Subject: A seven-axis arm for research labs

We make robots for universities and research institutes and sell through dealers in some thirty countries. Our customers study contact: arms that work beside people, feel what they touch and are taught by hand. We need a seven-axis arm with a two-finger parallel hand, 2,000 a year.

It must carry 3 kg at the tool flange, on top of the hand, anywhere in its reach. With the hand pointing straight down it should pick from the bench it stands on, out to 700 mm from its own axis, and move at 1.5 m/s out there. It should return to a taught point within 0.2 mm and notice a 10 N push at the hand. The hand takes objects up to 70 mm wide and holds with at least 60 N per finger.

The foot must fit in 250 × 220 mm and takes M8 screws. Arm and hand together may weigh 21 kg, so that two people can set them up easily. The flange is ISO 9409-1-50-4-M6. Our separate controller supplies 48 V; average draw is 80 W. The arm needs IP40, for indoor use.

Users lead the arm by holding it near the tool, with an enabling control under the same hand. The two-channel emergency stop plugs into the arm. If power fails while it stands still, the hand may sink 50 mm at most. Without power, a person must still be able to push the arm away and free someone.

Dealers do the repairs. They should be able to change a failed joint in half a day with hand tools.

Cost matters, but this is an upper-middle product: nobody buys it for being cheapest. We assemble and test ourselves, and have machining, grinding, sheet metal, welding, printing and electronics lines. Our regular suppliers cover forgings, castings, extrusions, composites, plastics, rubber, springs, gears and coatings.

# The design

**Where the axes go**

The bench pick sets the lengths. I let A1, A2 and A3 cross at one point 333 mm above the table, then take 316 mm to the elbow and 384 mm to the wrist.

A straight elbow would be simplest, but the two columns will be about 110 mm thick and would meet on one line when folded. I set the elbow axis 82.5 mm forward of both. Folded, they lie 165 mm apart, so 55 mm stays free, and A4 can run to −166°. From shoulder to wrist centre the arm then measures √(316² + 82.5²) + √(384² + 82.5²) = 719 mm at most.

At the wrist I could put A7 straight under A6. Its drive is 81 mm long behind the joint, so the flange would hang 44 + 81 + 55 = 180 mm from A6. Beside the A6 barrel, with an 88 mm offset (two radii of 44), the flange is only 107 mm below. The load's lever about A6 becomes √(88² + 107²) = 139 mm.

The fully stretched flange is thus 858 mm from the shoulder. With the hand vertical and the ends of its fingers on the bench, the wrist stands 114 mm below the shoulder, and the reach is √(719² − 114²) + 88 = 798 mm.

**Eighty-two newton-metres at A2**

The payload asks 3 × 9.81 × 0.858 = 25 Nm of A2. The arm and hand add about 57 Nm by my weight estimate, which makes 82 Nm. A1 to A4 get one size of drive, A5 to A7 a smaller one. Seven tailored drives would save some grams and need seven sets of motors, gears and bearings.

Feeling contact rules out judging force from motor current. The large gear passes on about 71%, so at 82 Nm some 33 Nm disappears in it, or 39 N at the flange. The customer wants 10 N noticed. Each joint therefore has a spoked torque sensor after the gear. Strain wave gears suit the hollow shaft and the repeatability; planetary stages would bring backlash.

A shut-in motor gives about 16 kPa of shear at its air gap for long. A gap 48 mm across and 18 mm long yields 16 kPa × π/2 × 0.048² × 0.018 = 1.04 Nm. That needs a ratio of at least 82 / (1.04 × 0.71) = 111. I take 120:1, which gives 89 Nm, and rate these joints at 87 Nm. At 150°/s the motor turns at 3,000 rpm and needs 40 V. A ratio of 160:1 would need 53 V, more than the supply has.

The small drive has an 80:1 gear and is rated at 12 Nm.

**Holding without power**

A friction brake would have to be held open against the spring that makes its whole holding force, seven times over, out of 80 W. I use a 4.9 mm bolt that a light spring pushes between the three arms of a star on the rotor. The solenoid pulls it with 24 W for 50 ms and holds it with 1.5 W, so seven take 10.5 W.

A bolt would stop the rotor dead, so the star slips between two bronze linings. In the large drives 250 N of spring gives 2 × 250 × 0.2 × 0.0128 = 1.3 Nm, or about 150 Nm at the joint. That is above the 100 Nm peak.

A key pushed through a membrane lifts the bolt of A1, A2 or A4, one joint at a time. In turn, those three move the wrist in every direction.

**Shells that close round the drives**

The drive's flange has a tongue 107 mm across, and the column is 110 mm outside. With 3 mm walls, no such drive could be pushed into a one-piece tube. An inner frame with covers would carry the weight twice. So each link up to the wrist is two load-bearing half shells. A milled groove grips the tongue, and four cross screws hold each such flange; the flat outputs of A6 and A7 are screwed on axially. With 100 Nm of tilt the groove sees 4 × 100 / (π × 0.107²) = 11 N per mm of edge. On the 0.7 mm left after chamfer and play, that is 16 MPa. One half of the elbow's column comes on aslant and can have no lip, so there the other half and the screws must help to hold the tilt.

At 2,000 arms a year die casting in A380 pays for its tools, particularly as links 1 and 2 share one pair of shells, and links 3 and 4 another. It asks for even 3 mm walls, draft along each pull, and stock where grooves and bosses are milled. Rubber bumpers take the knocks at elbow, forearm and wrist. Those at elbow and forearm pull off by hand to reach the screws; the wrist's is glued on.

Most round drive parts are turned from 6061, with 7075 for the sensors and 42CrMo4 for the rotor shafts. Motors, gears, bearings, solenoids and encoder discs are bought. The handle and the hand's shells are moulded in PC-ABS.

**Wires through the middle**

A tube with a 12 mm bore through each drive passes two power cores, one signal cable and the torque sensor's lead. The cores and the cable are held at both ends and twist loosely between. Each section runs from one board to the next, so a joint comes out with its own wiring. On a stop the drives ramp down; then the brakes fall after 0.5 s, and the motors lose torque after 0.7 s.

The controller limits travel. If it failed, A4 could crush a hand between the columns, so every joint also meets hardened pins just past its range. A1, A3, A5 and A7 turn almost full circle and need one pin each. A2, A4 and A6 have two, and so share the hubs of the others. A4's must stand clear of the bearing's screws, which costs it 10° of folding but no reach, as the arm is longest at −27°.

From A1 to A4 the pins meet a steel block that can slip in its hub. At A2 it must hold more than 100 + 82 = 182 Nm, from motor and falling arm together. Clamped with 12 kN, and with a friction of 0.2 on two faces, it holds 12,000 × 0.2 × 2 × 0.044 = 211 Nm; the friction is to be tested.

**The hand**

Two screws or two motors would have to be kept in step. One toothed belt with a finger on each run does that by itself. The worm gearmotor's 1.9 Nm on a pitch diameter of 25.8 mm gives 147 N, so 74 N per finger before friction; I rate it at 70 N. Holding 3 kg then needs a friction of 29.4 / 140 = 0.21, easy for TPU fingertips. At the 140 N peak a carriage sees 140 × 0.055 = 7.7 Nm, against 18.6 Nm allowed.

**Building and repairing**

Each drive is built, run in and calibrated as a cartridge. For each link, one shell is screwed to the hub below, the next drive is laid in and plugged, and the other shell closes it. A dealer works back the same way. The hand is built separately and mounted closed.

**Against the brief**

- Payload 3 kg at the flange: not shown yet. A2 needs 82 of its 87 Nm, too close for a weight estimate and an air-gap rule. The links must be weighed and the drive run hot at that torque; if it falls short, its motor must grow longer. The elbow's column, with its one half without a lip, is to be tested. In fast motion A2 needs an estimated 99 of its 100 Nm peak, which is just as unsure, and a load out at the fingertips must be accelerated more gently still.
- Bench reach 700 mm: met, 798 mm.
- Speed 1.5 m/s: met sideways, 0.7 × 2.62 = 1.8 m/s from A1 alone. Missed straight outward, where A4 allows only about 0.5 m/s. 1.5 m/s would take A4 to about 470°/s, and its motor to about 125 V; does the buyer need it outward too?
- 0.2 mm return and 10 N touch: to be tested.
- Grip: met, 80 mm opening and 70 N.
- Foot: met, about 226 × 190 mm, with four M8 holes.
- Mass 21 kg: likely, but the first arm must be weighed. The budget is 18.5 kg and my piece-by-piece estimate about 19 kg.
- Flange and 48 V: met, with four M6 on a 50 mm circle round a 31.5 mm recess, and motors that need 40 V at most. Average 80 W: to be tested.
- IP40: the arm's joint gaps are 0.8 mm, to be proved with the probe. The hand's finger slot is open, so the hand itself misses it. Bellows beside the fingers must close it, and plugs the screwdriver notches and the openings beside the mount; that may lengthen the hand.
- Leading by hand: the handle has an enabling key on each side; how lightly the arm follows is to be tested.
- Two-channel stop: provided, to be tested.
- Sinking 50 mm: a rotor turns at most 120° before the bolt catches. A2, A4 and A6 together make about 33 mm at the grip; the bolts' release time adds to it and is to be tested.
- Freeing a person: the key frees A1, A2 and A4 one at a time, and the push that their gears then need is to be tested. Any freed joint but A1 must be held up, as it can sink. A spring must push the key out when it is let go, so that the bolt catches again; its place on the blade, and its force against the membrane's grip, have to be worked out. Missed at the other joints. A3 yields only at 150 Nm, which is 300 N at half a metre, and its gear's friction comes on top. A3, A5, A6 and A7 must get key openings too; the blade's way past boards and cables has to be worked out.
- Joint change in half a day: to be tested.
- Cost: not costed.

Two more weak spots have to be mended. The 55 mm that A4's stop leaves at the elbow spare a flat hand but not a fist or an arm, so a warning of crushed hands is printed on the inlay of each elbow cap. That doesn't remove the hazard: either the elbow's offset must grow until the 120 mm of ISO 13854 stay free for an arm, or a safe two-channel limit must hold down A4's closing torque. And by the air-gap rule the small motor lasts at 0.19 Nm, or 9.4 Nm at the joint, below its 12 Nm rating. That covers 3 kg at the flange, about 7 Nm at A6. The same load held level at the fingertips needs nearly 10 Nm, and only for a limited time. The rating must come down to 9.4 Nm, or the motor must grow.

**Still open**

The model that follows has none of these changes yet.

- Holding up its release: the self-returning key, the four extra openings, the guard against crushing at the elbow and the small drives' rating.
- Holding up only the hand: the closed finger slot, notches and openings beside the mount.
- For the buyer to answer first: the speed straight outward.

design.py (build123d, millimetres) builds the pieces and their assembly, and ends with product, the parts list, where each made piece names the folder of its shop programs. Its other words: bodies: what moves as one, the first standing still; joins: how the copies of a body hold; joints: a tree, each at 0 in the pose drawn; stops: copies that meet at the end of a range; couples: gears, screws, belts and cables; springs: their two ends; cables: drawn only; order: each copy with the way it comes from, and how far; show: about six seconds of the product at work; stands: false if it is held, hung or bolted down; mounted: what a wall, door or bench holds; yearly: how many are made in a year; spec: the ratings, loads, sizes and flows of such a product; drives: what moves each axis; tools: tool points with their payload. Part 1 of 4:

FILE: design.py
"""Seven-axis research arm with a parallel hand. Each link is two die-cast half shells, screwed round the flanges of its drives."""

import math
from functools import cache
from math import cos, hypot, radians, sin, sqrt, tan
from typing import NamedTuple

from build123d import *


# ---------------------------------------------------------------- axes
SHOULDER_HEIGHT, UPPER_ARM, FOREARM = 333, 316, 384
ELBOW_OFFSET, WRIST_OFFSET, FLANGE_DROP = 82.5, 88, 107
POSE = (-24, 42, 38, -97, -63, 82, 49)
RANGES = ((-166, 166), (-105, 105), (-166, 166), (-166, -14), (-165, 165), (25, 265), (-175, 175))
HAND_TURN, GRIP_CENTRE, STROKE, OPENING = -45, 103.4, 40, 1

# ---------------------------------------------------------------- shells
ARM_RADIUS, WRIST_RADIUS, WALL = 55, 44, 3
SHOULDER_COLUMN, A6_SEAM, A7_SEAM = 193, 15, 52  # from a link's origin to its joint gap
BASE_HEIGHT = SHOULDER_HEIGHT - SHOULDER_COLUMN
ELBOW_COLUMN = UPPER_ARM - SHOULDER_COLUMN
FOREARM_ROOT = FOREARM - ELBOW_COLUMN
JOINT_GAP, SEAM, DRAFT = 0.4, 0.15, 2  # gap and seam: on each side
SEAT_DEPTH, CROSS_OFFSET = 10, 17.5  # from the joint gap to the seat's shoulder and to the cross screws
TONGUE, TONGUE_GRIP, TONGUE_EDGE = 3, 1.2, 0.3  # width, hold and chamfer of a drive's tongue in the groove of its shells
BOSS_STOCK, BOSS_MILL, FLAT_LEAD = 0.3, 8, 30  # the bosses are milled with the groove, and slide on over a lead-in of the flats
TWO_SEATS, DATUM_STOCK = ("shoulder", "elbow", "forearm"), 0.3  # in these links the towers' feet are milled first, and both seats are cut from them
CLOSING_HALVES, CROSS_PLAY, END_PLAY = (("shoulder", -1), ("elbow", -1), ("forearm", 1)), 0.3, 0.1  # the play of the half that closes a link, on the diameter and on a flank
TOWER_DIA, TOWER_RECESS, TOWER_FLOOR, TOWER_SCREW, CORED_PILOT = 12, 8, 7, 4, 3
COVER, INLAY_PLAY = 2.5, 0.1  # rubber bumpers, and the white inlays in them
STUD_DIA, STUD_BARB, STUD_PLAY = 4, 5.8, 0.2  # the bumpers' studs, which snap into holes on the seam
CAP_PROFILE, CAP_CENTRE = ((54, 0), (47.5, 27), (37, 35.3)), 68  # radius and height over the cap's rim
CAP_RIM, CAP_LIP, CAP_SLOTS, CAP_POCKETS, CAP_SLOT = 72, 9, ((55, 21), (55, -21)), ((61, 7), (61, -7)), (8, 2.5, 3)  # slot: length, width, and depth as a pocket
CAP_WINDOW, MEMBRANE, INLAY_SLOT, INLAY_SLOT_AT = (12, 9, 7), 0.6, (13, 5.5), (23, 11.5)  # the window for the unlocking key: its two widths and its height
NAME_TAB, CROWN = ((-26, 58), (-5, 78), (-5, 162), (-19, 176), (-26, 176)), (44, 56.2)  # in the forearm cover's window; foot and top of the wrist bumper's crown
CROWN_DISH, BUMPER_HOLE = (30, 0.6), (5, 20, -33)  # in the wrist bumper: diameter and depth; diameter and place
KEYPAD_HEIGHT, KEYPAD_TILT, KEYPAD_OPENING = 76, 15, 56
ROWS, SPOTS = 50, 52  # sections of a link's loft, and points round each
CLEAR = {2.5: 2.9, 3: 3.4, 4: 4.5, 5: 5.5, 6: 6.6, 8: 9}
HEAD = {2.5: 4.5, 3: 5.5, 4: 7, 5: 8.5, 6: 10}
PITCH = {2.5: 0.45, 3: 0.5, 4: 0.7, 5: 0.8, 6: 1}
SUNK = 2.24  # head of ISO 10642, in diameters
LEAD, PLAY, BOND, PRESS = 0.5, 0.04, 0.05, 0.02  # lead-in chamfer; on the diameter, the play of a pilot and of a bonded seat, and the interference of a dowel
GEAR_PLAY = 0.01  # of the pilots that centre a strain wave gear


class Flange(NamedTuple):
    """Where a pair of shells holds a drive: a tongue in a groove of diameter seat, and four cross screws into flats."""

    seat: float
    pitch: float
    flat: float
    head: float
    boss: float
    recess: float
    screw: int
    length: int

    body = property(lambda f: f.seat - 5)
    lip = property(lambda f: f.seat - 2 * TONGUE_GRIP)
    face = property(lambda f: f.flat - PLAY / 2)  # the drive's flat: it meets the boss as the tongue meets the groove's floor
    flat_end = property(lambda f: (f.pitch + f.screw) / 2 + 0.8)


WIDE = Flange(seat=107, pitch=82, flat=23, head=26, boss=13, recess=9.5, screw=5, length=12)
NARROW = Flange(seat=85, pitch=64, flat=18.5, head=21, boss=11.5, recess=8, screw=4, length=10)
NOTCH_CORNER, FOREARM_FLATS = 3.5, 90  # the flats of the forearm drive stand a quarter turn from those of the others

# ---------------------------------------------------------------- drives: z = 0 at the joint gap, +z toward the output
BEARING_HALF, SENSOR_FRONT, SENSOR_BACK, HOUSING_BACK = 6, -3, -13, -25
HUB_BACK, HUB_WEB, HUB_FRONT, HUB_BORE = 7, 12, 23, 24
FLAT_HUB_DIA, FLAT_HUB_PLAY, FLAT_HUB_CIRCLE, FLAT_HUB_SCREWS = 76, 0.12, 60, 4
HUB_FLOOR, HUB_PILOT, FLOOR_OPENING = 3, 1.8, 52.5  # the floor that a flat hub is screwed to; its opening clears the heads of the bearing's screws
SCREWS, RING_SCREW, RING_START, CUP_BOSS, SPOKES = 6, 3, 0, 4, 4
BEARING_START = 30  # the bearing's screws lie between those of the rigid ring
DOWEL_DIA, DOWEL_LENGTH, DOWEL_START = 4, 12, 15
DOWEL_FLOAT = 0.6  # the rigid ring is centred by its spigot alone: its one dowel lies in a radial slot
LUG_ANGLES, LUG_HEIGHT, LUG_PLAY, OVERRUN = {1: (12,), 2: (73, 311), 3: (102,), 4: (102, 282), 5: (15,), 6: (60, 170), 7: (15,)}, 1.8, 0.5, 0.5  # the hardened stop pins of each axis stand in its bearing, outside the raceway, and are met so many degrees past the range; a second pin stops a shared hub sooner
BLOCK_WIDTH, BLOCK_ARC, BLOCK_BACK, BLOCK_FRONT, BLOCK_PLAY = 10, 25, 6.5, 12.5, 0.4  # on A1 to A4 they meet a steel block, which is clamped in the hub with 12 kN
BLOCK_SLIP, BLOCK_SCREW, BLOCK_WASHER, BLOCK_ROOF, BLOCK_NOTCH = 9, 6, (14, 2.5), 16, 32  # the block holds 211 Nm; beyond that it slips by up to so many degrees, which takes up 33 J
CUP_PILOT, PILOT_LENGTH = 17, 3
TUBE_DIA, TUBE_BORE, TUBE_COLLAR, TUBE_LEAD, SHAFT_BORE = 14, 12, (15, 2.5), (0.4, 1.5), 15
TUBE_SLEEVE, SLEEVE_BACK, TUBE_PRESS = 16, -22, 0.04  # the tube is pressed into the sensor, whose bore is turned in one chucking with the bearing's spigot
JOURNAL, BALL_RACE, BALL_OUTSIDE, BALL_WIDTH = 17, 19.9, 26, 5  # bearing 6803
JOURNAL_FIT = JOURNAL + 0.01  # k5
ROTOR_SEAT, SHAFT_SHOULDER, BEARING_LIP, WINDING_HEAD = 20, 19.5, 23, 2.5
LIP_BOSS, LIP_THICK, BEARING_FLOAT = 29, 1, 0.5  # the rear bearing locates the rotor, between this lip and a bevelled ring; the front one floats in its seat
PLATE_DEPTH, PLATE_BOSS = 7, 32  # the seat of the front bearing: in the large drives it stands out as a boss, inside the stator's winding head
BEVEL_RING, BEVEL_GROOVE, BEVEL = (22.8, 26.9, 1), (27.2, 1), 15  # bore, outside and thickness; diameter and width; the slope by which it wedges itself tight
CLUTCH_SEAT, CLUTCH_DIA, CLUTCH_COLLAR, LINING, DISC_BITE = 22, 29, 1, 0.5, 0.2  # the star slips between two linings under disc springs, which work on the flat of their curve
RETAINER, RETAINER_GROOVE = (24.9, 0.55), (21.35, 0.65)  # light spiral ring for a shaft of 22
STAR_THICK, STAR_TIP, STAR_HUB, STAR_ARMS, STAR_GAP, STAR_PLAY = 1.8, 23.5, 17.5, 3, 64, 0.25
STAR_ROOM, STAR_CLEAR = 3, 1  # from the star's back to the stator and to the rear wall
BRAKE_RADIUS, BRAKE_ANGLE, BOLT_DIA, BOLT_HEAD, BOLT_GUIDE, BOLT_STROKE = 21.5, 225, 5, 6, 6, 2.3  # angles and places behind the motor are as seen on its board
SOLENOID_DIA, SOLENOID_NOSE, SOLENOID_LENGTH, SOLENOID_POLE, SPRING_POCKET = 13, 9, 15, 9, 4.5
CONE_TIP, CONE_LENGTH = 4.2, 1.5  # the bolt's head is the solenoid's plunger, and ends in a cone of 60 degrees like the pole
TAIL_SCREW, TAIL_LENGTH, TAIL_HOLD, TAIL_THREAD = 3, 16, 5, 6  # the unlocking key lifts the bolt by the head of this screw, which is not magnetic
REAR_WALL, SPACER_HEIGHT, SHORT_SPACER, SPACER_RADIUS, SPACER_ANGLES, SPACER_SCREW = 8, 9, 5, 19, (15, 140, 300), 2.5
LEAD_HOLE, LEAD_RADIUS, LEAD_ANGLE = 5, 31.5, 60  # the motor leads, well outside the star
LEAD_SLOT, SLOT_ANGLE = 6, 75  # in the small housing, open to its mouth between two screws: the stator slides in with its leads
BOARD_THICK, DRIVE_BOARD_DIA, DRIVE_BOARD_BORE = 1.6, 72, 15
DISC_DIA, DISC_THICK, DISC_HUB, READ_RADIUS, READ_GAP, CHIP_HEIGHT = 29, 2, 20, 11.24, 0.4, 0.9  # nonius discs of 32 pole pairs, and their readers iC-MU
DISC_SHIM = 0.4  # chosen for each drive from the measured height of its reader, so that the rotor's disc has its gap within 0.05
MOTOR_TURN = (30, -30, -60, 0, -30, 0, 30)  # each brake faces its key's opening, and each inlet the harness
SEAL_DIA, SEAL_WIDTH, CORD = 20, 3, 1


class Drive(NamedTuple):
    """One size of drive. Sizes across are diameters."""

    bore: float  # crossed roller bearing
    split: float
    outside: float
    inner_circle: float
    outer_circle: float
    screw: int
    inner_screws: int
    sensor: float  # torque sensor
    window_circle: float
    window: float
    cup: float  # strain wave gear
    cup_length: float
    cup_circle: float
    cup_screw: int
    cup_screws: int
    ring: float
    ring_circle: float
    dowels: int
    ratio: int
    rim: float  # bearing plate: its thickness under the screws, and in front of the stator
    web: float
    stator: float  # frameless motor
    rotor: float
    stack: float
    lug: int  # stop pin
    lug_circle: float
    discs: int  # disc springs of the clutch, in series: number, thickness, free and fitted height
    disc: float
    disc_free: float
    disc_fitted: float

    room = property(lambda d: d.sensor + 1)
    ring_back = property(lambda d: SENSOR_BACK - d.cup_length)
    flange_front = property(lambda d: d.ring_back - d.rim)
    web_back = property(lambda d: d.ring_back - d.web)
    plate_back = property(lambda d: d.ring_back - PLATE_DEPTH)
    stator_front = property(lambda d: d.web_back - 1)
    stator_back = property(lambda d: d.stator_front - d.stack)
    star_back = property(lambda d: d.stator_back - STAR_ROOM)
    retainer_back = property(lambda d: d.star_back + STAR_THICK + LINING + d.discs * d.disc_fitted)
    disc_drawn = property(lambda d: d.disc_fitted + DISC_BITE / d.discs)
    wall_front = property(lambda d: d.star_back - STAR_CLEAR)
    collar_room = property(lambda d: d.star_back - LINING - CLUTCH_COLLAR - 0.5)
    journal_front = property(lambda d: d.wall_back + BALL_WIDTH)
    wall_back = property(lambda d: d.wall_front - REAR_WALL)
    shaft_end = property(lambda d: d.wall_back - 3.5)
    board = property(lambda d: d.wall_back - SHORT_SPACER)
    tube_end = property(lambda d: d.wall_back - 15)


LARGE = Drive(bore=52, split=73, outside=96, inner_circle=60, outer_circle=87, screw=4, inner_screws=10, sensor=68, window_circle=44, window=5,
              cup=62, cup_length=22, cup_circle=29, cup_screw=6, cup_screws=8, ring=90, ring_circle=82, dowels=1, ratio=120, rim=2, web=4, stator=70, rotor=48, stack=23,
              lug=5, lug_circle=88, discs=1, disc=0.5, disc_free=1.25, disc_fitted=0.8)  # 250 N: the star slips at 1.25 Nm, which is 150 Nm at the joint
SMALL = Drive(bore=38, split=57, outside=74, inner_circle=46, outer_circle=67, screw=3, inner_screws=6, sensor=52, window_circle=32, window=3,
              cup=44, cup_length=19, cup_circle=22, cup_screw=3, cup_screws=6, ring=70, ring_circle=63, dowels=0, ratio=80, rim=4, web=PLATE_DEPTH, stator=50, rotor=29, stack=14,
              lug=3, lug_circle=69, discs=3, disc=0.35, disc_free=1, disc_fitted=0.6)  # 80 to 90 N within 0.45 of the fitted height: 0.45 Nm, and 33 to 37 Nm at the joint
DRIVES = (LARGE,) * 4 + (SMALL,) * 3
WINDOW_ARC = {LARGE: 62, SMALL: 68}

# ---------------------------------------------------------------- base
FOOT_THICK, FOOT_POCKET, FOOT_NOSE, FOOT_NECK = 10, 4, 65.5, 51
FOOT_CORNERS = ((0, 95), (-32, 95), (-154, 42))
TABLE_HOLES = ((-17, 83), (-140, 25))  # for M8
LEDGE, LEDGE_INSIDE, LEDGE_SCREWS = 5, 59, ((-15, 63), (-65, 50), (-112, 37))
HUMP_WIDTH, HUMP_TAPER, HUMP_LEAN = 77, 0.25, 0.03
BASE_TOWERS, BASE_FLOOR, BASE_THREAD = ((63, 6), (63, 86)), 3, 10.5
STRIP_WIDTH, STRIP_DEPTH, STRIP_BOTTOM, STRIP_TOP, STRIP_OUTSIDE = 6, 7, 19, 77, 77.5
SOCKET_HEIGHT = 39
SOCKETS = {"Stop socket": (-27, 1, 12, 1), "Enabling socket": (-27, -1, 12, 1), "Arm socket": (-62, -1, 20, 1)}  # x, side, thread, pitch
NETWORK_X, NETWORK_HOLE, NETWORK_FLANGE, NETWORK_SCREWS, NETWORK_LENGTH = -62, 24, (26, 31, 3), ((9.5, -12), (-9.5, 12)), 16  # a D-size panel socket
HUMP_POCKET_X, HUMP_POCKET, HUMP_POCKET_DEPTH = -9, ((4, -3), (-4, -3), (-3, -9), (3, -9)), 1  # the trapezoid beside the stop socket
LOCK_NUTS, NUT_THICK = {12: 16, 20: 24}, 3  # thread: across flats
BAND_BOTTOM, BAND_TAB, BADGE_HEIGHT, BADGE_DIA = 106, 85, 110, 38
BASE_BOARD, BASE_BOARD_X, BASE_BOARD_HOLES = (84, 56), -30, (76, 48)

# ---------------------------------------------------------------- unlocking key
BLADE_WIDTH, BLADE_THICK, BLADE_LENGTH, BLADE_DRAFT, FORK, WEDGE = 7.5, 3.5, 66, 10, (3.4, 12), (0.6, 9)  # fork: width and length; wedge: tip and length
PADDLE_DIA, PADDLE_THICK, PADDLE_RIBS, RIB_PITCH, RIB_WIDTH = 24, 2.2, 5, 4, 1.4
HOLDER, HOLDER_TOP, HOLDER_KEY, HOLDER_GRIP = ((-50, 30), (-77, 17)), 136, (-68.5, 25, 122), 0.1  # the band's lug, and the root of the blade in it
KEY_HOLE = 9  # in base, shoulder and elbow, shut by a membrane

# ---------------------------------------------------------------- keypad, collar and grip
BEZEL_DIA, BEZEL_THICK, BEZEL_HOLLOW, KEY_PLAY = 67, 3.5, 1.5, 0.25
PAD_DIA, KEY_RADIUS, KEY_WIDTH, KEY_ARC, LIGHT_DIA = 33, 23.5, 10, 48, 9
KEYPAD_BOARD_DIA, KEYPAD_BOARD_TOP, KEYPAD_SCREW_RADIUS, ARROW_RADIUS, SWITCH_RADIUS, SWITCH_HEIGHT = 54, -4, 23, 10, 22, 2.5
COLLAR_BORE, COLLAR_END, FLANGE_BACK, COLLAR_CIRCLE = 70, 94, 100, 78
TOOL_DIA, TOOL_CIRCLE, TOOL_RECESS, TOOL_PIN = 63, 50, 31.5, 6  # ISO 9409-1-A50
PLUG_HEIGHT, PLUG_FLAT, PLUG_LENGTH = 85, 43, 42
COLLAR_SEAMS, SEAM_GROOVE, SOCKET_BOSS, SOCKET_SCREWS, SOCKET_SEAT = (57.5, 74), (0.6, 0.3), 13, (23, 8), 40
SOCKET_FLANGE, SOCKET_BACK = (28, 13), 30.5
FLANGE_BOARD_DIA, BOARD_NOTCH = 60, (12, 10)  # width and depth: the board goes down past the tool socket's lead
KEY_LEAD_SLOT, KEY_LEAD_ANGLE = 5, 15  # open to the collar's rim, so that the keys' lead is laid in with its plugs on
GRIP_ROOT, GRIP_TIP, GRIP_SPLIT, GRIP_EDGE, GRIP_TOP = (46, 18), (29, 84), 89, 77, 61
GRIP_SCREWS, GRIP_MOUNTS, GRIP_TAB, TAB_WIDTH, GRIP_RIB = ((-13, 72), (13, 72)), (73, 83), 47, 13, 1.6
SIDE_KEY, SIDE_KEY_Y, TOP_KEY, TOP_KEY_Y = (27, 14), 58, (18, 9), 58
KEY_CAP, KEY_DISH, KEY_PIPS, PIP_DIA, PIP_PITCH = 2, (3, 0.6), 4, 1.4, 3  # dish: its rim and its depth
SKIN = 2.2  # moulded shells

# ---------------------------------------------------------------- hand: z from the tool flange toward the fingertips
HAND_TOP, HAND_BOTTOM, HAND_HALF, HAND_CORNER = 1, 66, 31.5, 12
HAND_LENGTHS = (196, 206)  # at the top and at the bottom
GROOVE, GROOVE_Z, GROOVE_DEPTH, SLOT_HALF = (136, 14), 27, 1.5, 16.5
HAND_PANEL, PANEL_Z, PANEL_DEPTH, TRIM = (160, 38), 35, 0.4, (133, 11, 0.5)  # the sunk field of each face, and the metal strip in its groove
HAND_CORNERS, HAND_MIDDLE, LEAD_Z, GROMMET_HOLE = ((89, 9.5), (93, 58)), 22, 24, 6
MOUNT_THICK, STEM_DIA, STEM_SCREWS = 12, 32, 17
MOUNT_SEAT, MOUNT_HOLD, DRIVER_WAY = 4, 8, 7  # the two M6 stay in the closed hand, and a driver reaches them through notches beside the fingers
PLATE_TOP, PLATE_BOTTOM, PLATE_SIZE = 38, 44, (32, 188)
RAIL, RAIL_PITCH, CARRIAGE, CARRIAGE_HOLES, CARRIAGE_THREAD, GUIDE_HEIGHT = (9, 170, 6.5), 20, (20, 39.9), (15, 16), 3, 10  # MGN9H, 18.6 Nm of pitch
RISER, RAIL_SCREWS, RAIL_HOLES = (10, 132, 9), range(-60, 61, RAIL_PITCH), range(-80, 81, RAIL_PITCH)  # it lifts the rail's ends over the pulleys
RAIL_FOOT = PLATE_BOTTOM + RISER[2]
CARRIAGE_FACE, AXLE_END = RAIL_FOOT + GUIDE_HEIGHT, RAIL_FOOT - 0.5
BELT_PITCH, BELT_TEETH, BELT_BACK, BELT_WIDTH, BELT_TOP, PULLEY_TEETH, PULLEY_DIA, TOOTH_GAP = 3, 139, 0.8, 6, 45.4, 27, 25.4, 2.3  # AT3
PULLEY_Y = ((BELT_TEETH + 1) / 2 - PULLEY_TEETH / 2) * BELT_PITCH / 2  # a whole number of teeth from carrier to carrier, so that the fingers meet in the middle
IDLER_Y = PULLEY_Y - (BELT_TEETH - PULLEY_TEETH) * BELT_PITCH / 2
MOTOR_SHAFT, SHAFT_FLAT, IDLER_HUB, IDLER_SCREW, IDLER_TRAVEL = 8, 3, 10, 5, (-0.5, 1)  # the idler is pushed outward to tension the belt
MOTOR_SCREWS, HAND_BOARD, HAND_BOARD_Y, HAND_BOARD_HOLES = ((10, 30), (10, 12)), (36, 56), -48, (24, 32)
CARRIER_THICK, CARRIER_POST, CARRIER_END = 4, (17, 22), 76
FINGER_WIDTH, FINGER_THICK, FINGER_SCREW_Z, TIP_SIZE, TIP_THICK, TIP_HOLE, TIP_PILOT, TIP_POCKET = 20, 5, 71.5, 18, 8, 2.5, (1.7, 5.2), (4.5, 4)
TIP_PEG, TIP_PEGS = (3, 2.5), (-6, 6)  # they keep the tip from turning

# ---------------------------------------------------------------- wiring
POWER_CORE, PHASE_LEAD, SIGNAL_CABLE, SIGNAL_LEAD = 2, 1.8, 2.4, 1.2  # diameters: AWG 16 and AWG 18 in ETFE; up to six cores of AWG 30; one core, or the four of a gauge
HAND_LEAD, ARM_SIGNALS, BEND = 4, 4, 3.1  # bend radius in diameters
CORES = ((SIGNAL_CABLE, -2.2, "grey rubber"), (POWER_CORE, 0.2, "black rubber"), (POWER_CORE, 2.4, "red rubber"))  # the harness: diameter, place side by side, colour
PEG_DIA, PEG_BACK = 3, 4.6  # Micro-Fit 3.0
XT30_PITCH, MR30_PITCH, PIGTAIL_PITCH, PIGTAIL_HOLE = 5, 3.5, 6, 2.15
TIE_HOLE, TIE_SPAN, TIE_STRAP = 3.2, 11, (1, 2.5)
CLIP_HEIGHT, LOOP_HEIGHT, PIGTAIL_RISE = 16.5, 14, 7  # from a board's underside to the clip's eye and to the harness over the tube; from its top to a soldered core's bend


class Plug(NamedTuple):
    """The mouth of a socket, from the underside of its board. heading: the way it faces; without one it stands upright, its pins in a row along turn, and z is the back of its plug. length: how far a lying plug stands out."""

    x: float
    y: float
    z: float
    heading: float = None
    length: float = 0
    turn: float = 0

    @property
    def peg(self):
        """Where the peg of a lying Micro-Fit socket stands."""
        return self.x - PEG_BACK * cos(radians(self.heading)), self.y - PEG_BACK * sin(radians(self.heading))


DRIVE_PLUGS = {"power in": Plug(20, -17, 4.2, 225, 8.5), "signals in": Plug(-1, -24, 3.6, 270, 2.5), "tie": Plug(1.5, -31, 3.3, 255),
               "power out": Plug(23, 19, BOARD_THICK, turn=130), "signals out": Plug(29.5, 7.5, 9, turn=105), "motor": Plug(-1, 25.5, 4.2, 0, 8.5),
               "brake": Plug(-27, -14.5, 8, turn=120), "sensor": Plug(10, 16.5, 8, turn=150), "keypad": Plug(-23, 20, 8, turn=50)}
BASE_PLUGS = {"power in": Plug(-26, -21, 4.2, 270, 8.5), "Arm socket": Plug(-6, -21, 9.6), "Network socket": Plug(-26, 21, 9.6), "Enabling socket": Plug(15, -21, 9.6), "Stop socket": Plug(3, 21, 9.6),
              "power out": Plug(27, 13, BOARD_THICK), "signals out": Plug(25, 22, 9), "left light": Plug(37, 8, 9, turn=90), "right light": Plug(37, -8, 9, turn=90)}
FLANGE_PLUGS = {"power in": Plug(7, 5, 4.2, 270, 8.5), "signals in": Plug(-7, 1.5, 3.6, 270, 2.5), "tie": Plug(0, -17, 3.3, 270), "tool": Plug(21, 0, -2, 0, 2.5), "keys": Plug(-21, 0, -2, 180, 2.5)}
HAND_PLUGS = {"in": Plug(0, 25, 5, 90, 7.5), "motor": Plug(0, -19, 3.8, 270, 2.5)}
KEYPAD_PLUG = Plug(-10, -9, -6.3)


# ================================================================ sculpted outsides
# A form gives the distance of a point from a link's outside. Its rims are pairs of points on the inner and the outer outline, through which the loft's sections pass.
def blend(a, b, size):
    """Two bodies joined with a fillet."""
    return min(a, b) - (max(size - abs(a - b), 0) / size) ** 3 * size / 6


def rounded(a, b, size):
    """What two bodies share, with a round edge."""
    return -blend(-a, -b, size)


def ease(value, start, end):
    t = min(max((value - start) / (end - start), 0), 1)
    return t * t * (3 - 2 * t)


def dome(along, out, length, crown):
    return hypot(max(along - length + crown, 0), out) - crown


def neck(point, a, b, radius_a, radius_b):
    way = [v - u for u, v in zip(a, b)]
    t = min(max(sum((p - u) * w for p, u, w in zip(point, a, way)) / sum(w * w for w in way), 0), 1)
    return math.dist(point, [u + t * w for u, w in zip(a, way)]) - radius_a - t * (radius_b - radius_a)


def base_form(x, y, z):
    column = hypot(x, y) - ARM_RADIUS - 17 * max(1 - z / 125, 0) ** 2
    side = (abs(y) - HUMP_WIDTH + HUMP_LEAN * z - HUMP_TAPER * x) * 0.97
    roof = rounded((z - 100) * 0.8 - (x + 68) * 0.6, (z - 104) * 0.7 + (abs(y) - 55) * 0.7 + 0.22 * hypot(x, 6) - 0.3, 12)
    nose = rounded((x - 16) * 0.6 + (abs(y) - 68) * 0.8 + HUMP_LEAN * z, x - 25, 20)
    hump = rounded(rounded(rounded(side, 0.1 * z - x - 129, 24), roof, 16), nose, 12)
    return blend(column, hump, 3 + 9 * ease(z, 116, 90))


def shoulder_form(x, y, z):
    sweep, out = ease(z, -140, 22), hypot(x, z)
    trunk = hypot(x, y + 73 * sweep, 1.3 * max(z + 6, 0)) - ARM_RADIUS + 10 * sweep
    scoop = blend(1 + y + x * x / 260, z + 93 + 0.2 * y + x * x / 260, 62)
    barrel = rounded(out - ARM_RADIUS + 13 * (max(-y - 5, 0) / 120) ** 2, dome(-y, out, 125, 74), 10)
    return blend(rounded(trunk, scoop, 34), barrel, 4 + 14 * ease(-y, -2, 25))


def elbow_form(x, y, z):
    up, round_column, out = z + ELBOW_OFFSET, hypot(x, y), hypot(x - ELBOW_OFFSET, z)
    along, behind = (up + x) / sqrt(2), (up - x) / sqrt(2)
    ball = hypot(round_column, max(up, 0)) - ARM_RADIUS
    square = rounded(round_column - ARM_RADIUS, dome(up, round_column, 56, 400), 56)
    crank = blend(ball + (square - ball) * ease(behind, 0, 48), neck((x, y, z), (14, 18, 14 - ELBOW_OFFSET), (ELBOW_OFFSET, 50, 0), 35, 43), 1 + 32 * ease(along, -5, 40) * ease(y, -25, 25))
    scoop = blend(8 - y, (61 + along - ELBOW_OFFSET * sqrt(2) - 0.3 * y + behind ** 2 / 450) * 0.95, 14)  # without a lip round the other barrel
    side = rounded(out - ARM_RADIUS + 7 * (max(y - 15, 0) / 70) ** 2, (out - 47 + y - 89) * 0.71, 10)
    barrel = rounded(side, dome(y, out, 108, 160), 8)
    return blend(rounded(crank, scoop, 12), barrel, 7 + 19 * ease(y, 0, 40))


def forearm_form(x, y, z):
    out = hypot(x, z)
    root = rounded(hypot(x, y - 12 * ease(z, -250, -130)) - ARM_RADIUS, (z + 206) * 0.83 - (y + 55) * 0.56 + x * x / 165, 36)
    bar = rounded(rounded(abs(x) - 30 + (y - 70) ** 2 / 3000, abs(y - 48 - 0.2 * (z + 215)) - 20, 30), max(-238 - z, z - 10), 40)
    side = rounded(out - WRIST_RADIUS - 4.5 * ease(y, 30, 95), (out - 48) * 0.74 + (y - 105) * 0.67, 14)
    barrel = rounded(side, dome(y, out, 126, 170), 10)
    return blend(blend(root, bar, 1 + 38 * ease(z, -252, -130)), barrel, 1 + 34 * ease(y, 35, 85))


def wrist_form(x, y, z):
    out, tilt = hypot(x, y), radians(KEYPAD_TILT)
    top = (y - KEYPAD_HEIGHT - 0.6) * cos(tilt) + (x - WRIST_OFFSET) * sin(tilt)
    tower = rounded(hypot(x - WRIST_OFFSET, z) - WRIST_RADIUS - 2 * ease(y, -36, -14) + 6 * ease(y, 20, 95), top, 20)
    side = rounded(out - 46 + 0.07 * (hypot(z, 4) - 4), (out - 45) * 0.82 + (abs(z) - 29) * 0.57, 12)
    barrel = rounded(side, dome(abs(z), out, 53, 200), 10)
    web = neck((x, y, z * 1.05), (4, 4, 0), (70, 33, 0), 39, 38)
    return blend(blend(tower, web, 1 + 18 * ease(y, -45, -10)), barrel, 8 + 8 * ease(y, -44, -5))


BASE_RIMS = tuple(((0, -70, z), (0, 70, z)) for z in (-4, 45, 95, 144))
SHOULDER_RIMS = (((0, 55, -197), (0, -55, -197)), ((0, 55, -165), (0, -55, -165)), ((0, 54, -131), (0, -55, -133)), ((0, 44, -104), (0, -62, -102)),
                 ((0, 22, -90), (0, -77, -72)), ((0, 7, -77), (0, -98, -45)), ((0, 0, -67), (0, -122, -18)), ((0, -3, -61), (0, -121, 18)),
                 ((0, -3, -57), (0, -98, 46)), ((0, -1, -56), (0, -66, 52)), ((0, 1, -55), (0, -31, 55)), ((0, 4, -55), (0, 4, 55)))
ELBOW_RIMS = (((0, -55, -127), (0, 55, -127)), ((0, -55, -102), (0, 55, -112)), ((4, -54, -76), (0, 55, -99)), ((19, -43, -58), (3, 56, -86)),
              ((30, -25, -50), (12, 60, -72)), ((36, -9, -46), (28, 72, -55)), ((39, 0, -43), (48, 88, -35)), ((41, 5, -42), (70, 105, -12)),
              ((43, 5, -40), (98, 106, 15)), ((43, 2, -39), (116, 85, 33)), ((44, -1, -39), (120, 44, 38)), ((44, -4, -39), (121, -4, 39)))
FOREARM_RIMS = (((0, -55, -265), (0, 55, -265)), ((0, -55, -238), (0, 57, -242)), ((0, -44, -207), (0, 68, -218)), ((0, -16, -180), (0, 74, -190)),
                ((0, 16, -155), (0, 80, -160)), ((0, 40, -126), (0, 86, -130)), ((0, 53, -94), (0, 92, -101)), ((0, 60, -73), (0, 101, -72)),
                ((0, 62, -60), (0, 117, -40)), ((0, 59, -52), (0, 126, -6)), ((0, 53, -47), (0, 120, 30)), ((0, 45, -45), (0, 90, 48)),
                ((0, 30, -44), (0, 50, 45)), ((0, 11, -44), (0, 11, 44)))
WRIST_RIMS = (((44, -56, 0), (132, -56, 0)), ((44, -46, 0), (133, -26, 0)), ((43, -37, 0), (134, 6, 0)), ((42, -31, 0), (133, 38, 0)),
              ((41, -29, 0), (124, 65, 0)), ((39, -29, 0), (94, 75, 0)), ((35, -31, 0), (62, 80, 0)), ((27, -37, 0), (42, 65, 0)), ((14, -44, 0), (18, 51, 0)),
              ((-4, -46, 0), (-4, 46, 0)), ((-22, -40, 0), (-22, 40, 0)), ((-37, -27, 0), (-37, 27, 0)), ((-45.5, -7, 0), (-45.5, 7, 0)))
X, Y, Z = Vector(1, 0, 0), Vector(0, 1, 0), Vector(0, 0, 1)
ELBOW_PULL = (X - Z).normalized()


class Link(NamedTuple):
    """form, rims: its outside. pull: the way in which its front half leaves the die. ends: a plane at each joint gap, z into the link and x along the cross screws. towers: screws from shell to shell. studs: where a bumper snaps on."""

    form: object
    rims: tuple
    pull: Vector
    ends: tuple
    towers: tuple
    studs: tuple = ()


LINKS = {
    "base": Link(base_form, BASE_RIMS, X, ((Plane(Z * BASE_HEIGHT, X, -Z), WIDE),), ()),
    "shoulder": Link(shoulder_form, SHOULDER_RIMS, X, ((Plane(-Z * SHOULDER_COLUMN, X, Z), WIDE), (Plane((0, 0, 0), X, -Y), WIDE)),
                     ((0, -109, 16), (0, -60, 44.5), (0, -62, -72), (0, -4, -89), (0, 47.5, -133), (0, -47.5, -133))),
    "elbow": Link(elbow_form, ELBOW_RIMS, ELBOW_PULL, ((Plane(-Z * ELBOW_COLUMN, Y, Z), WIDE), (Plane(X * ELBOW_OFFSET, ELBOW_PULL, Y), WIDE)),
                  ((13, -44.5, 13 - ELBOW_OFFSET), (16, 49, 16 - ELBOW_OFFSET), (ELBOW_OFFSET + 18, 98.5, 18)), tuple((ELBOW_OFFSET + out, 96.5, out) for out in (28, -28))),
    "forearm": Link(forearm_form, FOREARM_RIMS, X, ((Plane(-Z * FOREARM_ROOT, X, Z), WIDE), (Plane(Y * A6_SEAM, X, Y), NARROW)), ((0, -20, -203), (0, 54, -112), (0, 109, 22)),
                    ((0, 70, -208), (0, 116, 38))),
    "wrist": Link(wrist_form, WRIST_RIMS, Z, ((Plane((WRIST_OFFSET, -A7_SEAM, 0), Z, Y), NARROW),), ((52, 52, 0), (120, 44, 0))),
}
KINDS, OVER = ("base", "shoulder", "shoulder", "elbow", "elbow", "forearm", "wrist"), Rot(180, 0, 0)
HOUSING_END = (0, 1, 0, 1, 0, 1, 0)  # the end of each link that holds the next drive
HOUSING_TURN = (0, 0, 0, 180, 180 + FOREARM_FLATS, 180, 0)


def drive_seat(k):
    """Where drive k lies in the link before it."""
    return LINKS[KINDS[k - 1]].ends[HOUSING_END[k - 1]][0].location * OVER * Rot(0, 0, HOUSING_TURN[k - 1])


def motor_seat(k):
    return drive_seat(k) * Rot(0, 0, -MOTOR_TURN[k - 1])


def onto(form, point, flat=(0, 0, 0), steps=1):
    """The nearest point of the outside, and its normal. flat: an axis along which the point stays."""
    for _ in range(steps):
        x, y, z = point
        gap = form(x, y, z)
        way = [(near - gap) * 1000 * (1 - f) for near, f in zip((form(x + 0.001, y, z), form(x, y + 0.001, z), form(x, y, z + 0.001)), flat)]
        steep = hypot(*way)
        point = [p - min(max(gap / steep, -4), 4) * w / steep for p, w in zip(point, way)]
    return point, [w / steep for w in way]


@cache
def net(name):
    """Evenly spread points of a link's outside with their normals, section by section; and the axes square to the two end sections."""
    form, rims, pull = LINKS[name][:3]
    guides = [Edge.make_spline([Vector(rim[k]) for rim in rims], parameters=list(range(len(rims)))).geom_adaptor() for k in (0, 1)]
    rows, flats = [], []
    for n in range(ROWS):
        a, b = (Vector(guide.Value(n * (len(rims) - 1) / (ROWS - 1))) for guide in guides)
        centre, across = (a + b) / 2, (b - a) / 2
        up = X + (pull - X) * ease(centre.Z, -120, -55) if name == "elbow" else pull
        up = (up - across * (up.dot(across) / across.dot(across))).normalized()
        high, low = (next(h for h in range(1, 200) if form(*(centre + up * h * way)) > 0) for way in (1, -1))
        flats.append([round(abs(v)) for v in across.normalized().cross(up)] if n in (0, ROWS - 1) else (0, 0, 0))
        oval = (centre + across * sin(t) + up * cos(t) * (high if cos(t) > 0 else low) for t in (math.tau * k / SPOTS for k in range(SPOTS)))
        rows.append([onto(form, tuple(p), flats[n], 6)[0] for p in oval])
    for _ in range(10):
        near = lambda n, k: (rows[n][k], rows[n][k - 1], rows[n][(k + 1) % SPOTS], *((rows[n - 1][k], rows[n + 1][k]) if 0 < n < ROWS - 1 else ()))
        rows = [[onto(form, [sum(v) / len(v) for v in zip(*near(n, k))], flats[n])[0] for k in range(SPOTS)] for n in range(ROWS)]
    return [[onto(form, p, flats[n], 2) for p in row] for n, row in enumerate(rows)], (flats[0].index(1), flats[-1].index(1))


@cache
def skin(name, facing, offset=0, span=118):
    """The loft of a link, over span to each side of facing (0: the front half, 180: the rear half, 90: the outer side of the bend), grown by offset."""
    rows, axes = net(name)
    first, last = (round(angle * SPOTS / 360) for angle in (facing - span, facing + span))
    sections = [[[p + offset * w for p, w in zip(*row[k % SPOTS])] for k in range(first, last + 1)] for row in rows]
    for end, axis, way in ((sections[0], axes[0], 0), (sections[-1], axes[1], name == "wrist")):
        level = end[0][axis] - offset * way
        for point in end:
            point[axis] = level
    curves = [Edge.make_spline([Vector(p) for p in section], parameters=list(range(len(section)))) for section in sections]
    return Solid.make_loft([Wire([curve, Edge.make_line(curve @ 1, curve @ 0)]) for curve in curves])


# ================================================================ plain tools for features
def rod(start, way, dia, length, draft=0):
    """A cylinder, or a cone that widens by draft."""
    plane = Plane(start, z_dir=way)
    return Solid.make_cone(dia / 2, dia / 2 + length * tan(radians(draft)), length, plane) if draft else Solid.make_cylinder(dia / 2, length, plane)


def slab(x, y, z):
    return Solid.make_box(*(abs(b - a) for a, b in (x, y, z)), Plane((min(x), min(y), min(z))))


def prism(plane, corners, length, radius=0):
    """An outline on a plane, extruded along its normal."""
    with BuildPart() as part:
        with BuildSketch(plane) as outline:
            Polygon(*corners, align=None)
            if radius:
                fillet(outline.vertices(), radius)
        extrude(amount=length, dir=plane.z_dir)
    return part.part.solid()


def egg(plane, radius, nose, nose_radius, length):
    """A circle drawn out toward a smaller one at nose, extruded."""
    turn = math.atan2(nose[1], nose[0])
    spread = math.acos((radius - nose_radius) / hypot(*nose))
    touch = lambda centre, r, angle: (centre[0] + r * cos(angle), centre[1] + r * sin(angle))
    with BuildPart() as part:
        with BuildSketch(plane):
            with BuildLine():
                back = ThreePointArc(*(touch((0, 0), radius, turn + a) for a in (spread, math.pi, -spread)))
                front = ThreePointArc(*(touch(nose, nose_radius, turn + a) for a in (-spread, 0, spread)))
                Line(back @ 1, front @ 0)
                Line(front @ 1, back @ 0)
            make_face()
        extrude(amount=length, dir=plane.z_dir)
    return part.part.solid()


def both_sides(points):
    """Points (x, y) and their mirror images, in order round an outline."""
    return [*points, *((x, -y) for x, y in reversed(points))]


def circle_of(dia, count, start=0):
    return [(dia / 2 * cos(a), dia / 2 * sin(a)) for a in (radians(start + 360 * k / count) for k in range(count))]


def polar(radius, angle):
    return circle_of(2 * radius, 1, angle)[0]


def turned_over(spots):
    """Places on a board, as seen from what it is screwed to."""
    return [(x, -y) for x, y in spots]


def corners_of(width, length):
    return [(i * width / 2, j * length / 2) for i, j in ((1, 1), (-1, 1), (-1, -1), (1, -1))]


class Moulding(NamedTuple):
    """A hollow half: what lies in outside and in upper (beyond the parting), less the room."""

    outside: Solid
    room: Solid
    upper: Solid


def hollowed(body):
    with BuildPart() as part:
        add(body.outside)
        add(body.upper, mode=Mode.INTERSECT)
        add(body.room, mode=Mode.SUBTRACT)
    return part.part


def beyond(way, start=(0, 0, 0)):
    return Solid.make_box(900, 900, 400, Plane(start, z_dir=way).shift_origin(Plane(start, z_dir=way).from_local_coords((-450, -450, 0))))


# ================================================================ half shells
KEYPAD = Plane((WRIST_OFFSET, KEYPAD_HEIGHT, 0), X.rotate(Axis.Z, -KEYPAD_TILT), Y.rotate(Axis.Z, -KEYPAD_TILT))


def cross_screws(name, n, side):
    """Where the cross screws of one half bear at its end n, and the way in which their heads look."""
    end, flange = LINKS[name].ends[n]
    seats = [(end.from_local_coords((i * flange.head, j * flange.pitch / 2, 0)), end.x_dir * i) for i, j in corners_of(2, 2)]
    return [(seat + end.z_dir * CROSS_OFFSET, out) for seat, out in seats if (seat - end.origin).dot(LINKS[name].pull) * side > 0]


def screw_recess(seat, out, flange):
    floor = flange.head - flange.flat
    return rod(seat, out, flange.recess, 120, DRAFT).fuse(rod(seat - out * (floor + 0.5), out, CLEAR[flange.screw], floor + 1, DRAFT))


def socket_plane(x, side):
    normal = Vector(-HUMP_TAPER, side, HUMP_LEAN).normalized()
    return Plane((x, side * (HUMP_WIDTH - HUMP_LEAN * SOCKET_HEIGHT + HUMP_TAPER * x), SOCKET_HEIGHT), Z.cross(normal), normal)


NETWORK_WALL = socket_plane(NETWORK_X, 1)
POCKET_WALL = Plane(socket_plane(HUMP_POCKET_X, 1).origin, socket_plane(HUMP_POCKET_X, 1).x_dir, (-HUMP_TAPER, 1, 0))


def hump_pocket():
    return prism(POCKET_WALL.offset(-HUMP_POCKET_DEPTH), HUMP_POCKET, HUMP_POCKET_DEPTH + 2, 1.1)


def parting(name, side):
    if name != "elbow":
        return beyond(LINKS[name].pull * side, LINKS[name].pull * side * SEAM)
    shift, far = side * SEAM, 400
    kink = (shift, -ELBOW_OFFSET - shift * (sqrt(2) - 1))
    return prism(Plane.XZ.offset(-far), ((shift, -far), kink, (kink[0] + far, kink[1] + far), (side * far * 1.5, far), (side * far * 1.5, -far)), 2 * far)


def stud_seats(name):
    """Points on the seam, each with its normal."""
    return [[Vector(v) for v in onto(LINKS[name].form, near, steps=6)] for near in LINKS[name].studs]

@cache
def shell_casting(name, side):
    """One half of a link as it is cast: its wall, the bosses and recesses of the cross screws, and the screw towers."""
    link = LINKS[name]
    way, facing = link.pull * side, 90 - 90 * side
    recesses, bosses, openings, feet = [], [], [], []
    for n, (end, flange) in enumerate(link.ends):
        recesses.append(rod(end.origin + end.z_dir * JOINT_GAP, -end.z_dir, flange.seat + 10, 12))
        floor = flange.head - flange.flat + BOSS_STOCK
        for seat, out in cross_screws(name, n, side):
            if end.x_dir == link.pull:
                bosses.append(rod(seat - out * floor, out, flange.boss, 45, DRAFT))
                recesses.append(screw_recess(seat, out, flange))
            else:  # the screws of the elbow's column lie along the slides of its die
                bosses.append(egg(Plane(seat - out * floor, way, out), flange.boss / 2, (25, 0), flange.boss / 2 + 1.5, 30))
    for tower in map(Vector, link.towers):
        bosses.append(rod(tower - way, way, TOWER_DIA, 70, 1.5))
        feet.append(rod(tower - way * DATUM_STOCK * (name in TWO_SEATS), way, TOWER_RECESS + 1, 1))
        recesses += [rod(tower + way * TOWER_FLOOR, way, TOWER_RECESS, 70, 1.5), rod(tower - way * 2, way, CORED_PILOT - 0.3, TOWER_FLOOR + 3, 1.5)]
    openings += [rod(point + Y * 5, -Y, STUD_DIA + STUD_PLAY, 15) for point, _ in stud_seats(name)]
    if name == "base":
        base_features(side, recesses, bosses, openings, feet)
    if name == "wrist":
        wrist_features(side, recesses, bosses, openings)
    room = skin(name, facing, -WALL).cut(*bosses)
    upper = parting(name, side)
    return Moulding(skin(name, facing).cut(*recesses), room.fuse(*openings) if openings else room, upper.fuse(*feet) if feet else upper)


def base_features(side, recesses, bosses, openings, feet):
    way = X * side
    towers = [Vector(0, y, z) for z, y in both_sides([(z, y) for y, z in BASE_TOWERS])]
    if side > 0:
        recesses.append(prism(Plane.XZ.offset(-100), ((-50, -0.6), (100, 1.2), (100, -20), (-50, -20)), 200))  # the lower rim has draft
        for tower in towers:
            bosses.append(rod(tower - way, way, TOWER_DIA + 1, 70, 1.5))
            feet.append(rod(tower, way, TOWER_RECESS + 1, 1))
            recesses += [rod(tower + way * BASE_FLOOR, way, TOWER_RECESS, 70, 1.5), rod(tower - way * 2, way, CLEAR[TOWER_SCREW], BASE_FLOOR + 3, 1.5)]
        openings += [slab((-5, SEAM + STRIP_WIDTH), (y * 60, y * 90), (STRIP_BOTTOM, STRIP_TOP)) for y in (1, -1)]
        return
    # the ledge that is screwed to the foot plate, cast with draft and with stock underneath
    recesses.append(prism(Plane.XZ.offset(-100), ((60, FOOT_THICK - 2.2), (-140, FOOT_THICK - 0.2), (-140, -20), (60, -20)), 200))
    ledge = prism(Plane.XZ.offset(-100), ((60, FOOT_THICK + LEDGE - 0.6), (-140, FOOT_THICK + LEDGE + 1.4), (-140, -20), (60, -20)), 200)
    bosses.append(ledge.cut(prism(Plane.XY.offset(-30), both_sides([(x, LEDGE_INSIDE + HUMP_TAPER * x) for x in (70, -116)]), 60, 6)))
    for tower in (t for t in towers if t.Z > FOOT_THICK):
        bosses.append(rod(tower - way, way, TOWER_RECESS, 60, 1).cut(rod(tower + way * 16, -way, CORED_PILOT - 0.6, 18, 1.5)))
        feet.append(rod(tower, way, TOWER_RECESS - 1, 1))


def wrist_features(side, recesses, bosses, openings):
    recesses.append(rod(KEYPAD.origin, KEYPAD.z_dir + Z * side * 0.011, 100, 5))  # the seat of the keypad, with draft
    openings.append(rod(KEYPAD.origin - KEYPAD.z_dir * 8, KEYPAD.z_dir, KEYPAD_OPENING, 10))
    if side < 0:  # the face toward the forearm, and the pocket and floor for the hub of A6
        face = -Z * (A6_SEAM - JOINT_GAP)
        recesses += [rod(face, -Z, 2 * WRIST_RADIUS + 3, 45, 20), rod(-Z * (HUB_FLOOR + 0.5), -Z, FLAT_HUB_DIA - 1.5, 3, DRAFT), rod(-Z * (HUB_FLOOR + HUB_PILOT), -Z, FLAT_HUB_DIA + 7, 14, DRAFT),
                     rod(Z * 3, -Z, FLOOR_OPENING, 8, DRAFT)]
        bosses += [rod(face + Z * WALL, -Z, 2 * WRIST_RADIUS + 7, 45, 20), rod(Z * 2, -Z, 2 * WRIST_RADIUS + 1, 16, DRAFT)]


@cache
def raw_shell(name, side):
    if side < 0 and name in ("shoulder", "forearm"):
        return raw_shell(name, 1).mirror(Plane.YZ)
    return hollowed(shell_casting(name, side))


def grooved(name, side, n):
    """The elbow's outer shell comes on aslant, so its column has the groove's shoulder without the lip."""
    return (name, side, n) != ("elbow", -1, 0)


def seat_sizes(name, n, side):
    """The groove's diameter, and where it starts and ends. The first half of a link centres both drives. The closing half is clear of both tongues' rims, so that each groove
    holds it along its own axis only; in the elbow the column's bosses do that for the barrel, whose groove has play."""
    closing = (name, side) in CLOSING_HALVES
    play = END_PLAY if closing and (name, n) == ("elbow", 1) else 0
    return LINKS[name].ends[n][1].seat + CROSS_PLAY * closing, SEAT_DEPTH - TONGUE - PLAY / 2 - play, SEAT_DEPTH + play


def boss_passes(name, n, side):
    """From where to where the cutter's tip runs along each boss of one half at its end n."""
    end, flange = LINKS[name].ends[n]
    reach = (flange.pitch - flange.boss - BOSS_MILL) / 2, flange.flat_end + 0.2
    places = [end.to_local_coords(seat) for seat, _ in cross_screws(name, n, side)]
    return [[end.from_local_coords((math.copysign(flange.flat - BOSS_MILL / 2, p.X), math.copysign(y, p.Y), CROSS_OFFSET + flange.boss / 2 + 1.5)) for y in reach] for p in places]


def seat_cuts(name, n, side):
    """Lip, groove and boss faces, which are cut in one set-up."""
    end, flange = LINKS[name].ends[n]
    seat, start, floor = seat_sizes(name, n, side)
    start = start if grooved(name, side, n) else -1
    with BuildPart() as cuts:
        add(rod(end.origin - end.z_dir, end.z_dir, flange.lip, floor + 1))
        add(rod(end.origin + end.z_dir * start, end.z_dir, seat, floor - start))
        for a, b in boss_passes(name, n, side):
            with BuildSketch(Plane((a + b) / 2, b - a, -end.z_dir)):
                SlotCenterToCenter((b - a).length, BOSS_MILL)
            extrude(amount=(a - end.origin).dot(end.z_dir) + 1)
    return cuts.part


@cache
def key_way(k):
    """Where the unlocking key for drive k enters its link, on a line through the drive's axis and the back of its solenoid; z outward."""
    line = Plane(motor_seat(k) * Pos(0, 0, DRIVES[k - 1].wall_back - SOLENOID_LENGTH - BLADE_THICK / 2) * Rot(0, 0, -BRAKE_ANGLE))
    reach = next(r / 10 for r in range(300, 1200) if LINKS[KINDS[k - 1]].form(*(line.origin + line.x_dir * r / 10)) > 0)
    return Plane(line.origin + line.x_dir * reach, line.y_dir, line.x_dir)


KEY_HOLE_ENDS = (5, -WALL - 6)


def key_hole(k):
    way = key_way(k)
    return rod(way.offset(KEY_HOLE_ENDS[0]).origin, -way.z_dir, KEY_HOLE, KEY_HOLE_ENDS[0] - KEY_HOLE_ENDS[1])


def shell(name, side, tapped, cuts=()):
    """The casting with its feet and seats milled, and its towers drilled or tapped."""
    link = LINKS[name]
    seats = [seat_cuts(name, n, side) for n in range(len(link.ends))]
    holes = [rod(Vector(tower) - link.pull * side, link.pull * side, TOWER_SCREW if tapped else CLEAR[TOWER_SCREW], TOWER_FLOOR + 2) for tower in link.towers]
    feet = [rod(tower, -link.pull * side, TOWER_DIA, 1) for tower in link.towers if name in TWO_SEATS]
    casting = raw_shell(name, side)
    with BuildPart() as part:
        add(casting)
        add([*feet, *seats, *holes, *cuts], mode=Mode.SUBTRACT)
    return part.part


def make_base_front():
    return shell("base", 1, tapped=False)


def make_base_rear():
    cuts = [slab((-140, 5), (-100, 100), (0, FOOT_THICK)), key_hole(1)]
    cuts += [rod((x, y, FOOT_THICK - 1), Z, 5, LEDGE + 3) for x, y in both_sides(LEDGE_SCREWS)]
    cuts += [rod((1, y * BASE_TOWERS[1][0], BASE_TOWERS[1][1]), -X, TOWER_SCREW, BASE_THREAD + 1) for y in (1, -1)]
    cuts += [rod((plane := socket_plane(x, side)).origin + plane.z_dir, -plane.z_dir, thread, WALL + 2) for x, side, thread, _ in SOCKETS.values()]
    cuts += [hump_pocket(), *(NETWORK_WALL.location * hole for hole in (*bores([(0, 0)], NETWORK_HOLE, 1, -WALL - 1), *bores(NETWORK_SCREWS, CLEAR[3], 1, -WALL - 1)))]
    return shell("base", -1, tapped=True, cuts=cuts)


def make_shoulder_front_shell():
    return shell("shoulder", 1, tapped=False)


def make_shoulder_rear_shell():
    return shell("shoulder", -1, tapped=True, cuts=[key_hole(2)])


def column_recesses(side):
    """Those of the elbow's column lie across the die's pull."""
    return [screw_recess(seat, out, WIDE) for seat, out in cross_screws("elbow", 0, side)]


def make_elbow_inner_shell():
    return shell("elbow", 1, tapped=True, cuts=[*column_recesses(1), key_hole(4)])


def make_elbow_outer_shell():
    return shell("elbow", -1, tapped=False, cuts=column_recesses(-1))


def make_forearm_lower_shell():
    return shell("forearm", 1, tapped=False)


def make_forearm_upper_shell():
    return shell("forearm", -1, tapped=True)


def make_wrist_inner_shell():
    cuts = [rod(-Z * HUB_FLOOR, -Z, FLAT_HUB_DIA, A6_SEAM)]
    cuts += [rod((x, y, 1), -Z, CLEAR[4], HUB_FLOOR + 2) for x, y in circle_of(FLAT_HUB_CIRCLE, FLAT_HUB_SCREWS, 45)]
    return shell("wrist", -1, tapped=False, cuts=cuts)


def make_wrist_outer_shell():
    return shell("wrist", 1, tapped=True)


# ================================================================ rubber bumpers, which lie on the shells
def bumper(name, facing, span, zone):
    """zone: what the bumper covers; it starts at the parting."""
    return Moulding(skin(name, facing, COVER, span), skin(name, facing, 0, span + 7), zone)


def stud(point, normal):
    """A stem through the wall, and a barb that lies behind it and has a tapered tip."""
    behind = WALL + STUD_PLAY
    length = behind / normal.Y + STUD_BARB / 2 * tan(radians(normal.get_angle(Y))) + 0.5
    barb = rod(point, -Y, STUD_BARB, length).fuse(rod(point - Y * length, -Y, STUD_BARB, 2.5, -30)) & beyond(-normal, point - normal * behind)
    return barb.fuse(rod(point + Y * 4, -Y, STUD_DIA, length + 4))


def with_studs(name, room):
    return room.cut(*(stud(*seat) for seat in stud_seats(name)))


def keyhole(inset):
    with BuildPart() as window:
        with BuildSketch(Plane((0, 66, 0), X, Y)) as outline:
            Circle(31 - inset)
            with Locations((0, 105)):
                RectangleRounded(31 - 2 * inset, 184 - 2 * inset, 11 - inset)
            fillet(outline.vertices().filter_by(lambda v: 20 < v.Y < 30), 60 + inset)
            Polygon(*((x + inset, y) for x, y in NAME_TAB), align=None, mode=Mode.SUBTRACT)
        extrude(amount=100)
    return window.part.solid()


CAP_PLANE = Plane((ELBOW_OFFSET, CAP_RIM, 0), -X - Z, Y)  # x toward the crank


@cache
def cap_window():
    """A trapezoid pocket down to a membrane, which the unlocking key pierces."""
    wide, narrow, high = (size / 2 for size in CAP_WINDOW)
    pocket = prism(key_way(4).offset(-WALL - 3), ((narrow, high - 1), (-narrow, high - 1), (-wide, -high - 1), (wide, -high - 1)), 80, 1)
    return max(pocket.cut(skin("elbow", 90, MEMBRANE, 104)).solids(), key=lambda solid: solid.volume)


@cache
def elbow_cap_body():
    """A cone with a bevel, and a lip with two slots for cable ties and two pockets between them."""
    lip = egg(CAP_PLANE, 51, (35, 0), 33, CAP_LIP)
    with BuildPart() as outside:
        with BuildSketch(Plane(CAP_PLANE.origin, CAP_PLANE.x_dir, -CAP_PLANE.y_dir)):
            Polygon((CAP_CENTRE / 2, 0), *CAP_PROFILE, (CAP_CENTRE / 2, CAP_PROFILE[-1][1]), align=None)
        revolve(axis=Axis(CAP_PLANE.origin, Y))
        add(lip)
        with BuildSketch(CAP_PLANE):
            Circle(CAP_CENTRE / 2)
            for x, y in CAP_SLOTS:
                with Locations((x, y)):
                    SlotOverall(*CAP_SLOT[:2], rotation=90 + 1.5 * y)
        extrude(amount=CAP_LIP, mode=Mode.SUBTRACT)
        with BuildSketch(CAP_PLANE.offset(CAP_LIP)):
            for x, y in CAP_POCKETS:
                with Locations((x, y)):
                    SlotOverall(*CAP_SLOT[:2], rotation=90 + 1.5 * y)
        extrude(amount=-CAP_SLOT[2], mode=Mode.SUBTRACT)
    return Moulding(outside.part, with_studs("elbow", skin("elbow", 90, 0, 111)), beyond(Y, CAP_PLANE.origin))


@cache
def elbow_inlay_body():
    with BuildPart() as zone:
        with BuildSketch(Plane(CAP_PLANE.origin, X, Y)):
            Circle(CAP_CENTRE / 2 - INLAY_PLAY)
            with Locations(*turned_over([INLAY_SLOT_AT])):
                SlotOverall(*INLAY_SLOT, mode=Mode.SUBTRACT)
        extrude(amount=80)
    return bumper("elbow", 90, 104, zone.part.solid())


@cache
def forearm_cover_body():
    zone = prism(Plane.YZ.offset(-90), ((63, -280), (63, -226), (89, -70), (76, -40), (76, 90), (170, 90), (170, -280)), 180, 4)
    outside, room, _ = bumper("forearm", 90, 145, zone)
    return Moulding(outside.cut(keyhole(0)), with_studs("forearm", room), zone.fuse(*(stud(*seat) for seat in stud_seats("forearm"))))


@cache
def forearm_inlay_body():
    return bumper("forearm", 90, 145, keyhole(INLAY_PLAY))


@cache
def wrist_bumper_body():
    body = bumper("wrist", 0, 104, egg(Plane.XY.offset(24), 49, (12, 6), 37, 70))
    outline = egg(Plane.XY.offset(CROWN[0]), 33, (13, -13), 20, 1).faces().sort_by(Axis.Z)[0]
    with BuildPart() as crown:
        extrude(outline, CROWN[1] - CROWN[0], dir=Z, taper=24)
    dish, hole = rod(Z * (CROWN[1] - CROWN_DISH[1]), Z, CROWN_DISH[0], 2, 30), rod((*BUMPER_HOLE[1:], 26), Z, BUMPER_HOLE[0], 35, 1)
    return body._replace(outside=body.outside.fuse(crown.part).cut(dish, hole))


def make_elbow_cap():
    return drilled(hollowed(elbow_cap_body()), cap_window())


def make_elbow_inlay():
    """A warning of crushed hands is printed on its outside."""
    return hollowed(elbow_inlay_body())


def make_forearm_cover():
    return hollowed(forearm_cover_body())


def make_forearm_inlay():
    return hollowed(forearm_inlay_body())


def make_wrist_bumper():
    return hollowed(wrist_bumper_body())


def band_loft(rows):
    """Ovals (z, front, rear, half width), ruled."""
    with BuildPart() as part:
        for z, front, rear, half in rows:
            with BuildSketch(Plane.XY.offset(z)), Locations(((front - rear) / 2, 0)):
                Ellipse((front + rear) / 2, half)
        loft(ruled=True)
    return part.part.solid()


BAND_OUTSIDE = ((BAND_TAB - 1, 60.5, 75, 62.5), (BASE_HEIGHT - JOINT_GAP, 58, 62, 58))
BAND_INSIDE = ((BAND_TAB - 3, 57, 72, 60), (BAND_BOTTOM, 55.4, 63, 57), (118, 54.6, 55, 54.7), (BASE_HEIGHT + 2, 54.2, 54.3, 54.2))  # it is stretched over the column


@cache
def base_band_body():
    """It reaches down in front, round the window for the badge; a notch marks the zero of A1, and a lug behind holds the unlocking key."""
    cone, lug = band_loft(BAND_OUTSIDE), prism(Plane.XY.offset(BAND_BOTTOM - 1), both_sides(HOLDER), 1, 4).faces().sort_by(Axis.Z)[0]
    with BuildPart() as zone:
        with BuildSketch(Plane.YZ) as front:
            Polygon(*((y, z) for z, y in both_sides(((200, 100), (BAND_BOTTOM, 100), (BAND_BOTTOM, 29), (BAND_TAB, 17)))), align=None)
            fillet(front.vertices().filter_by(lambda v: abs(v.X) < 30), 8)
        extrude(amount=100, dir=X)
        add(slab((-100, 0), (-100, 100), (BAND_BOTTOM, 200)))
    with BuildPart() as outside:
        add(cone)
        extrude(lug, HOLDER_TOP - BAND_BOTTOM + 1, dir=Z, taper=3)
        with BuildSketch(Plane.YZ):
            with Locations((0, BADGE_HEIGHT)):
                Circle(BADGE_DIA / 2)
            Polygon((0, BASE_HEIGHT - 5), (7, BASE_HEIGHT + 1), (-7, BASE_HEIGHT + 1), align=None)
        extrude(amount=80, dir=X, mode=Mode.SUBTRACT)
    return Moulding(outside.part, band_loft(BAND_INSIDE), zone.part)


KEY_PLANE = Plane(HOLDER_KEY, -Y, -X)
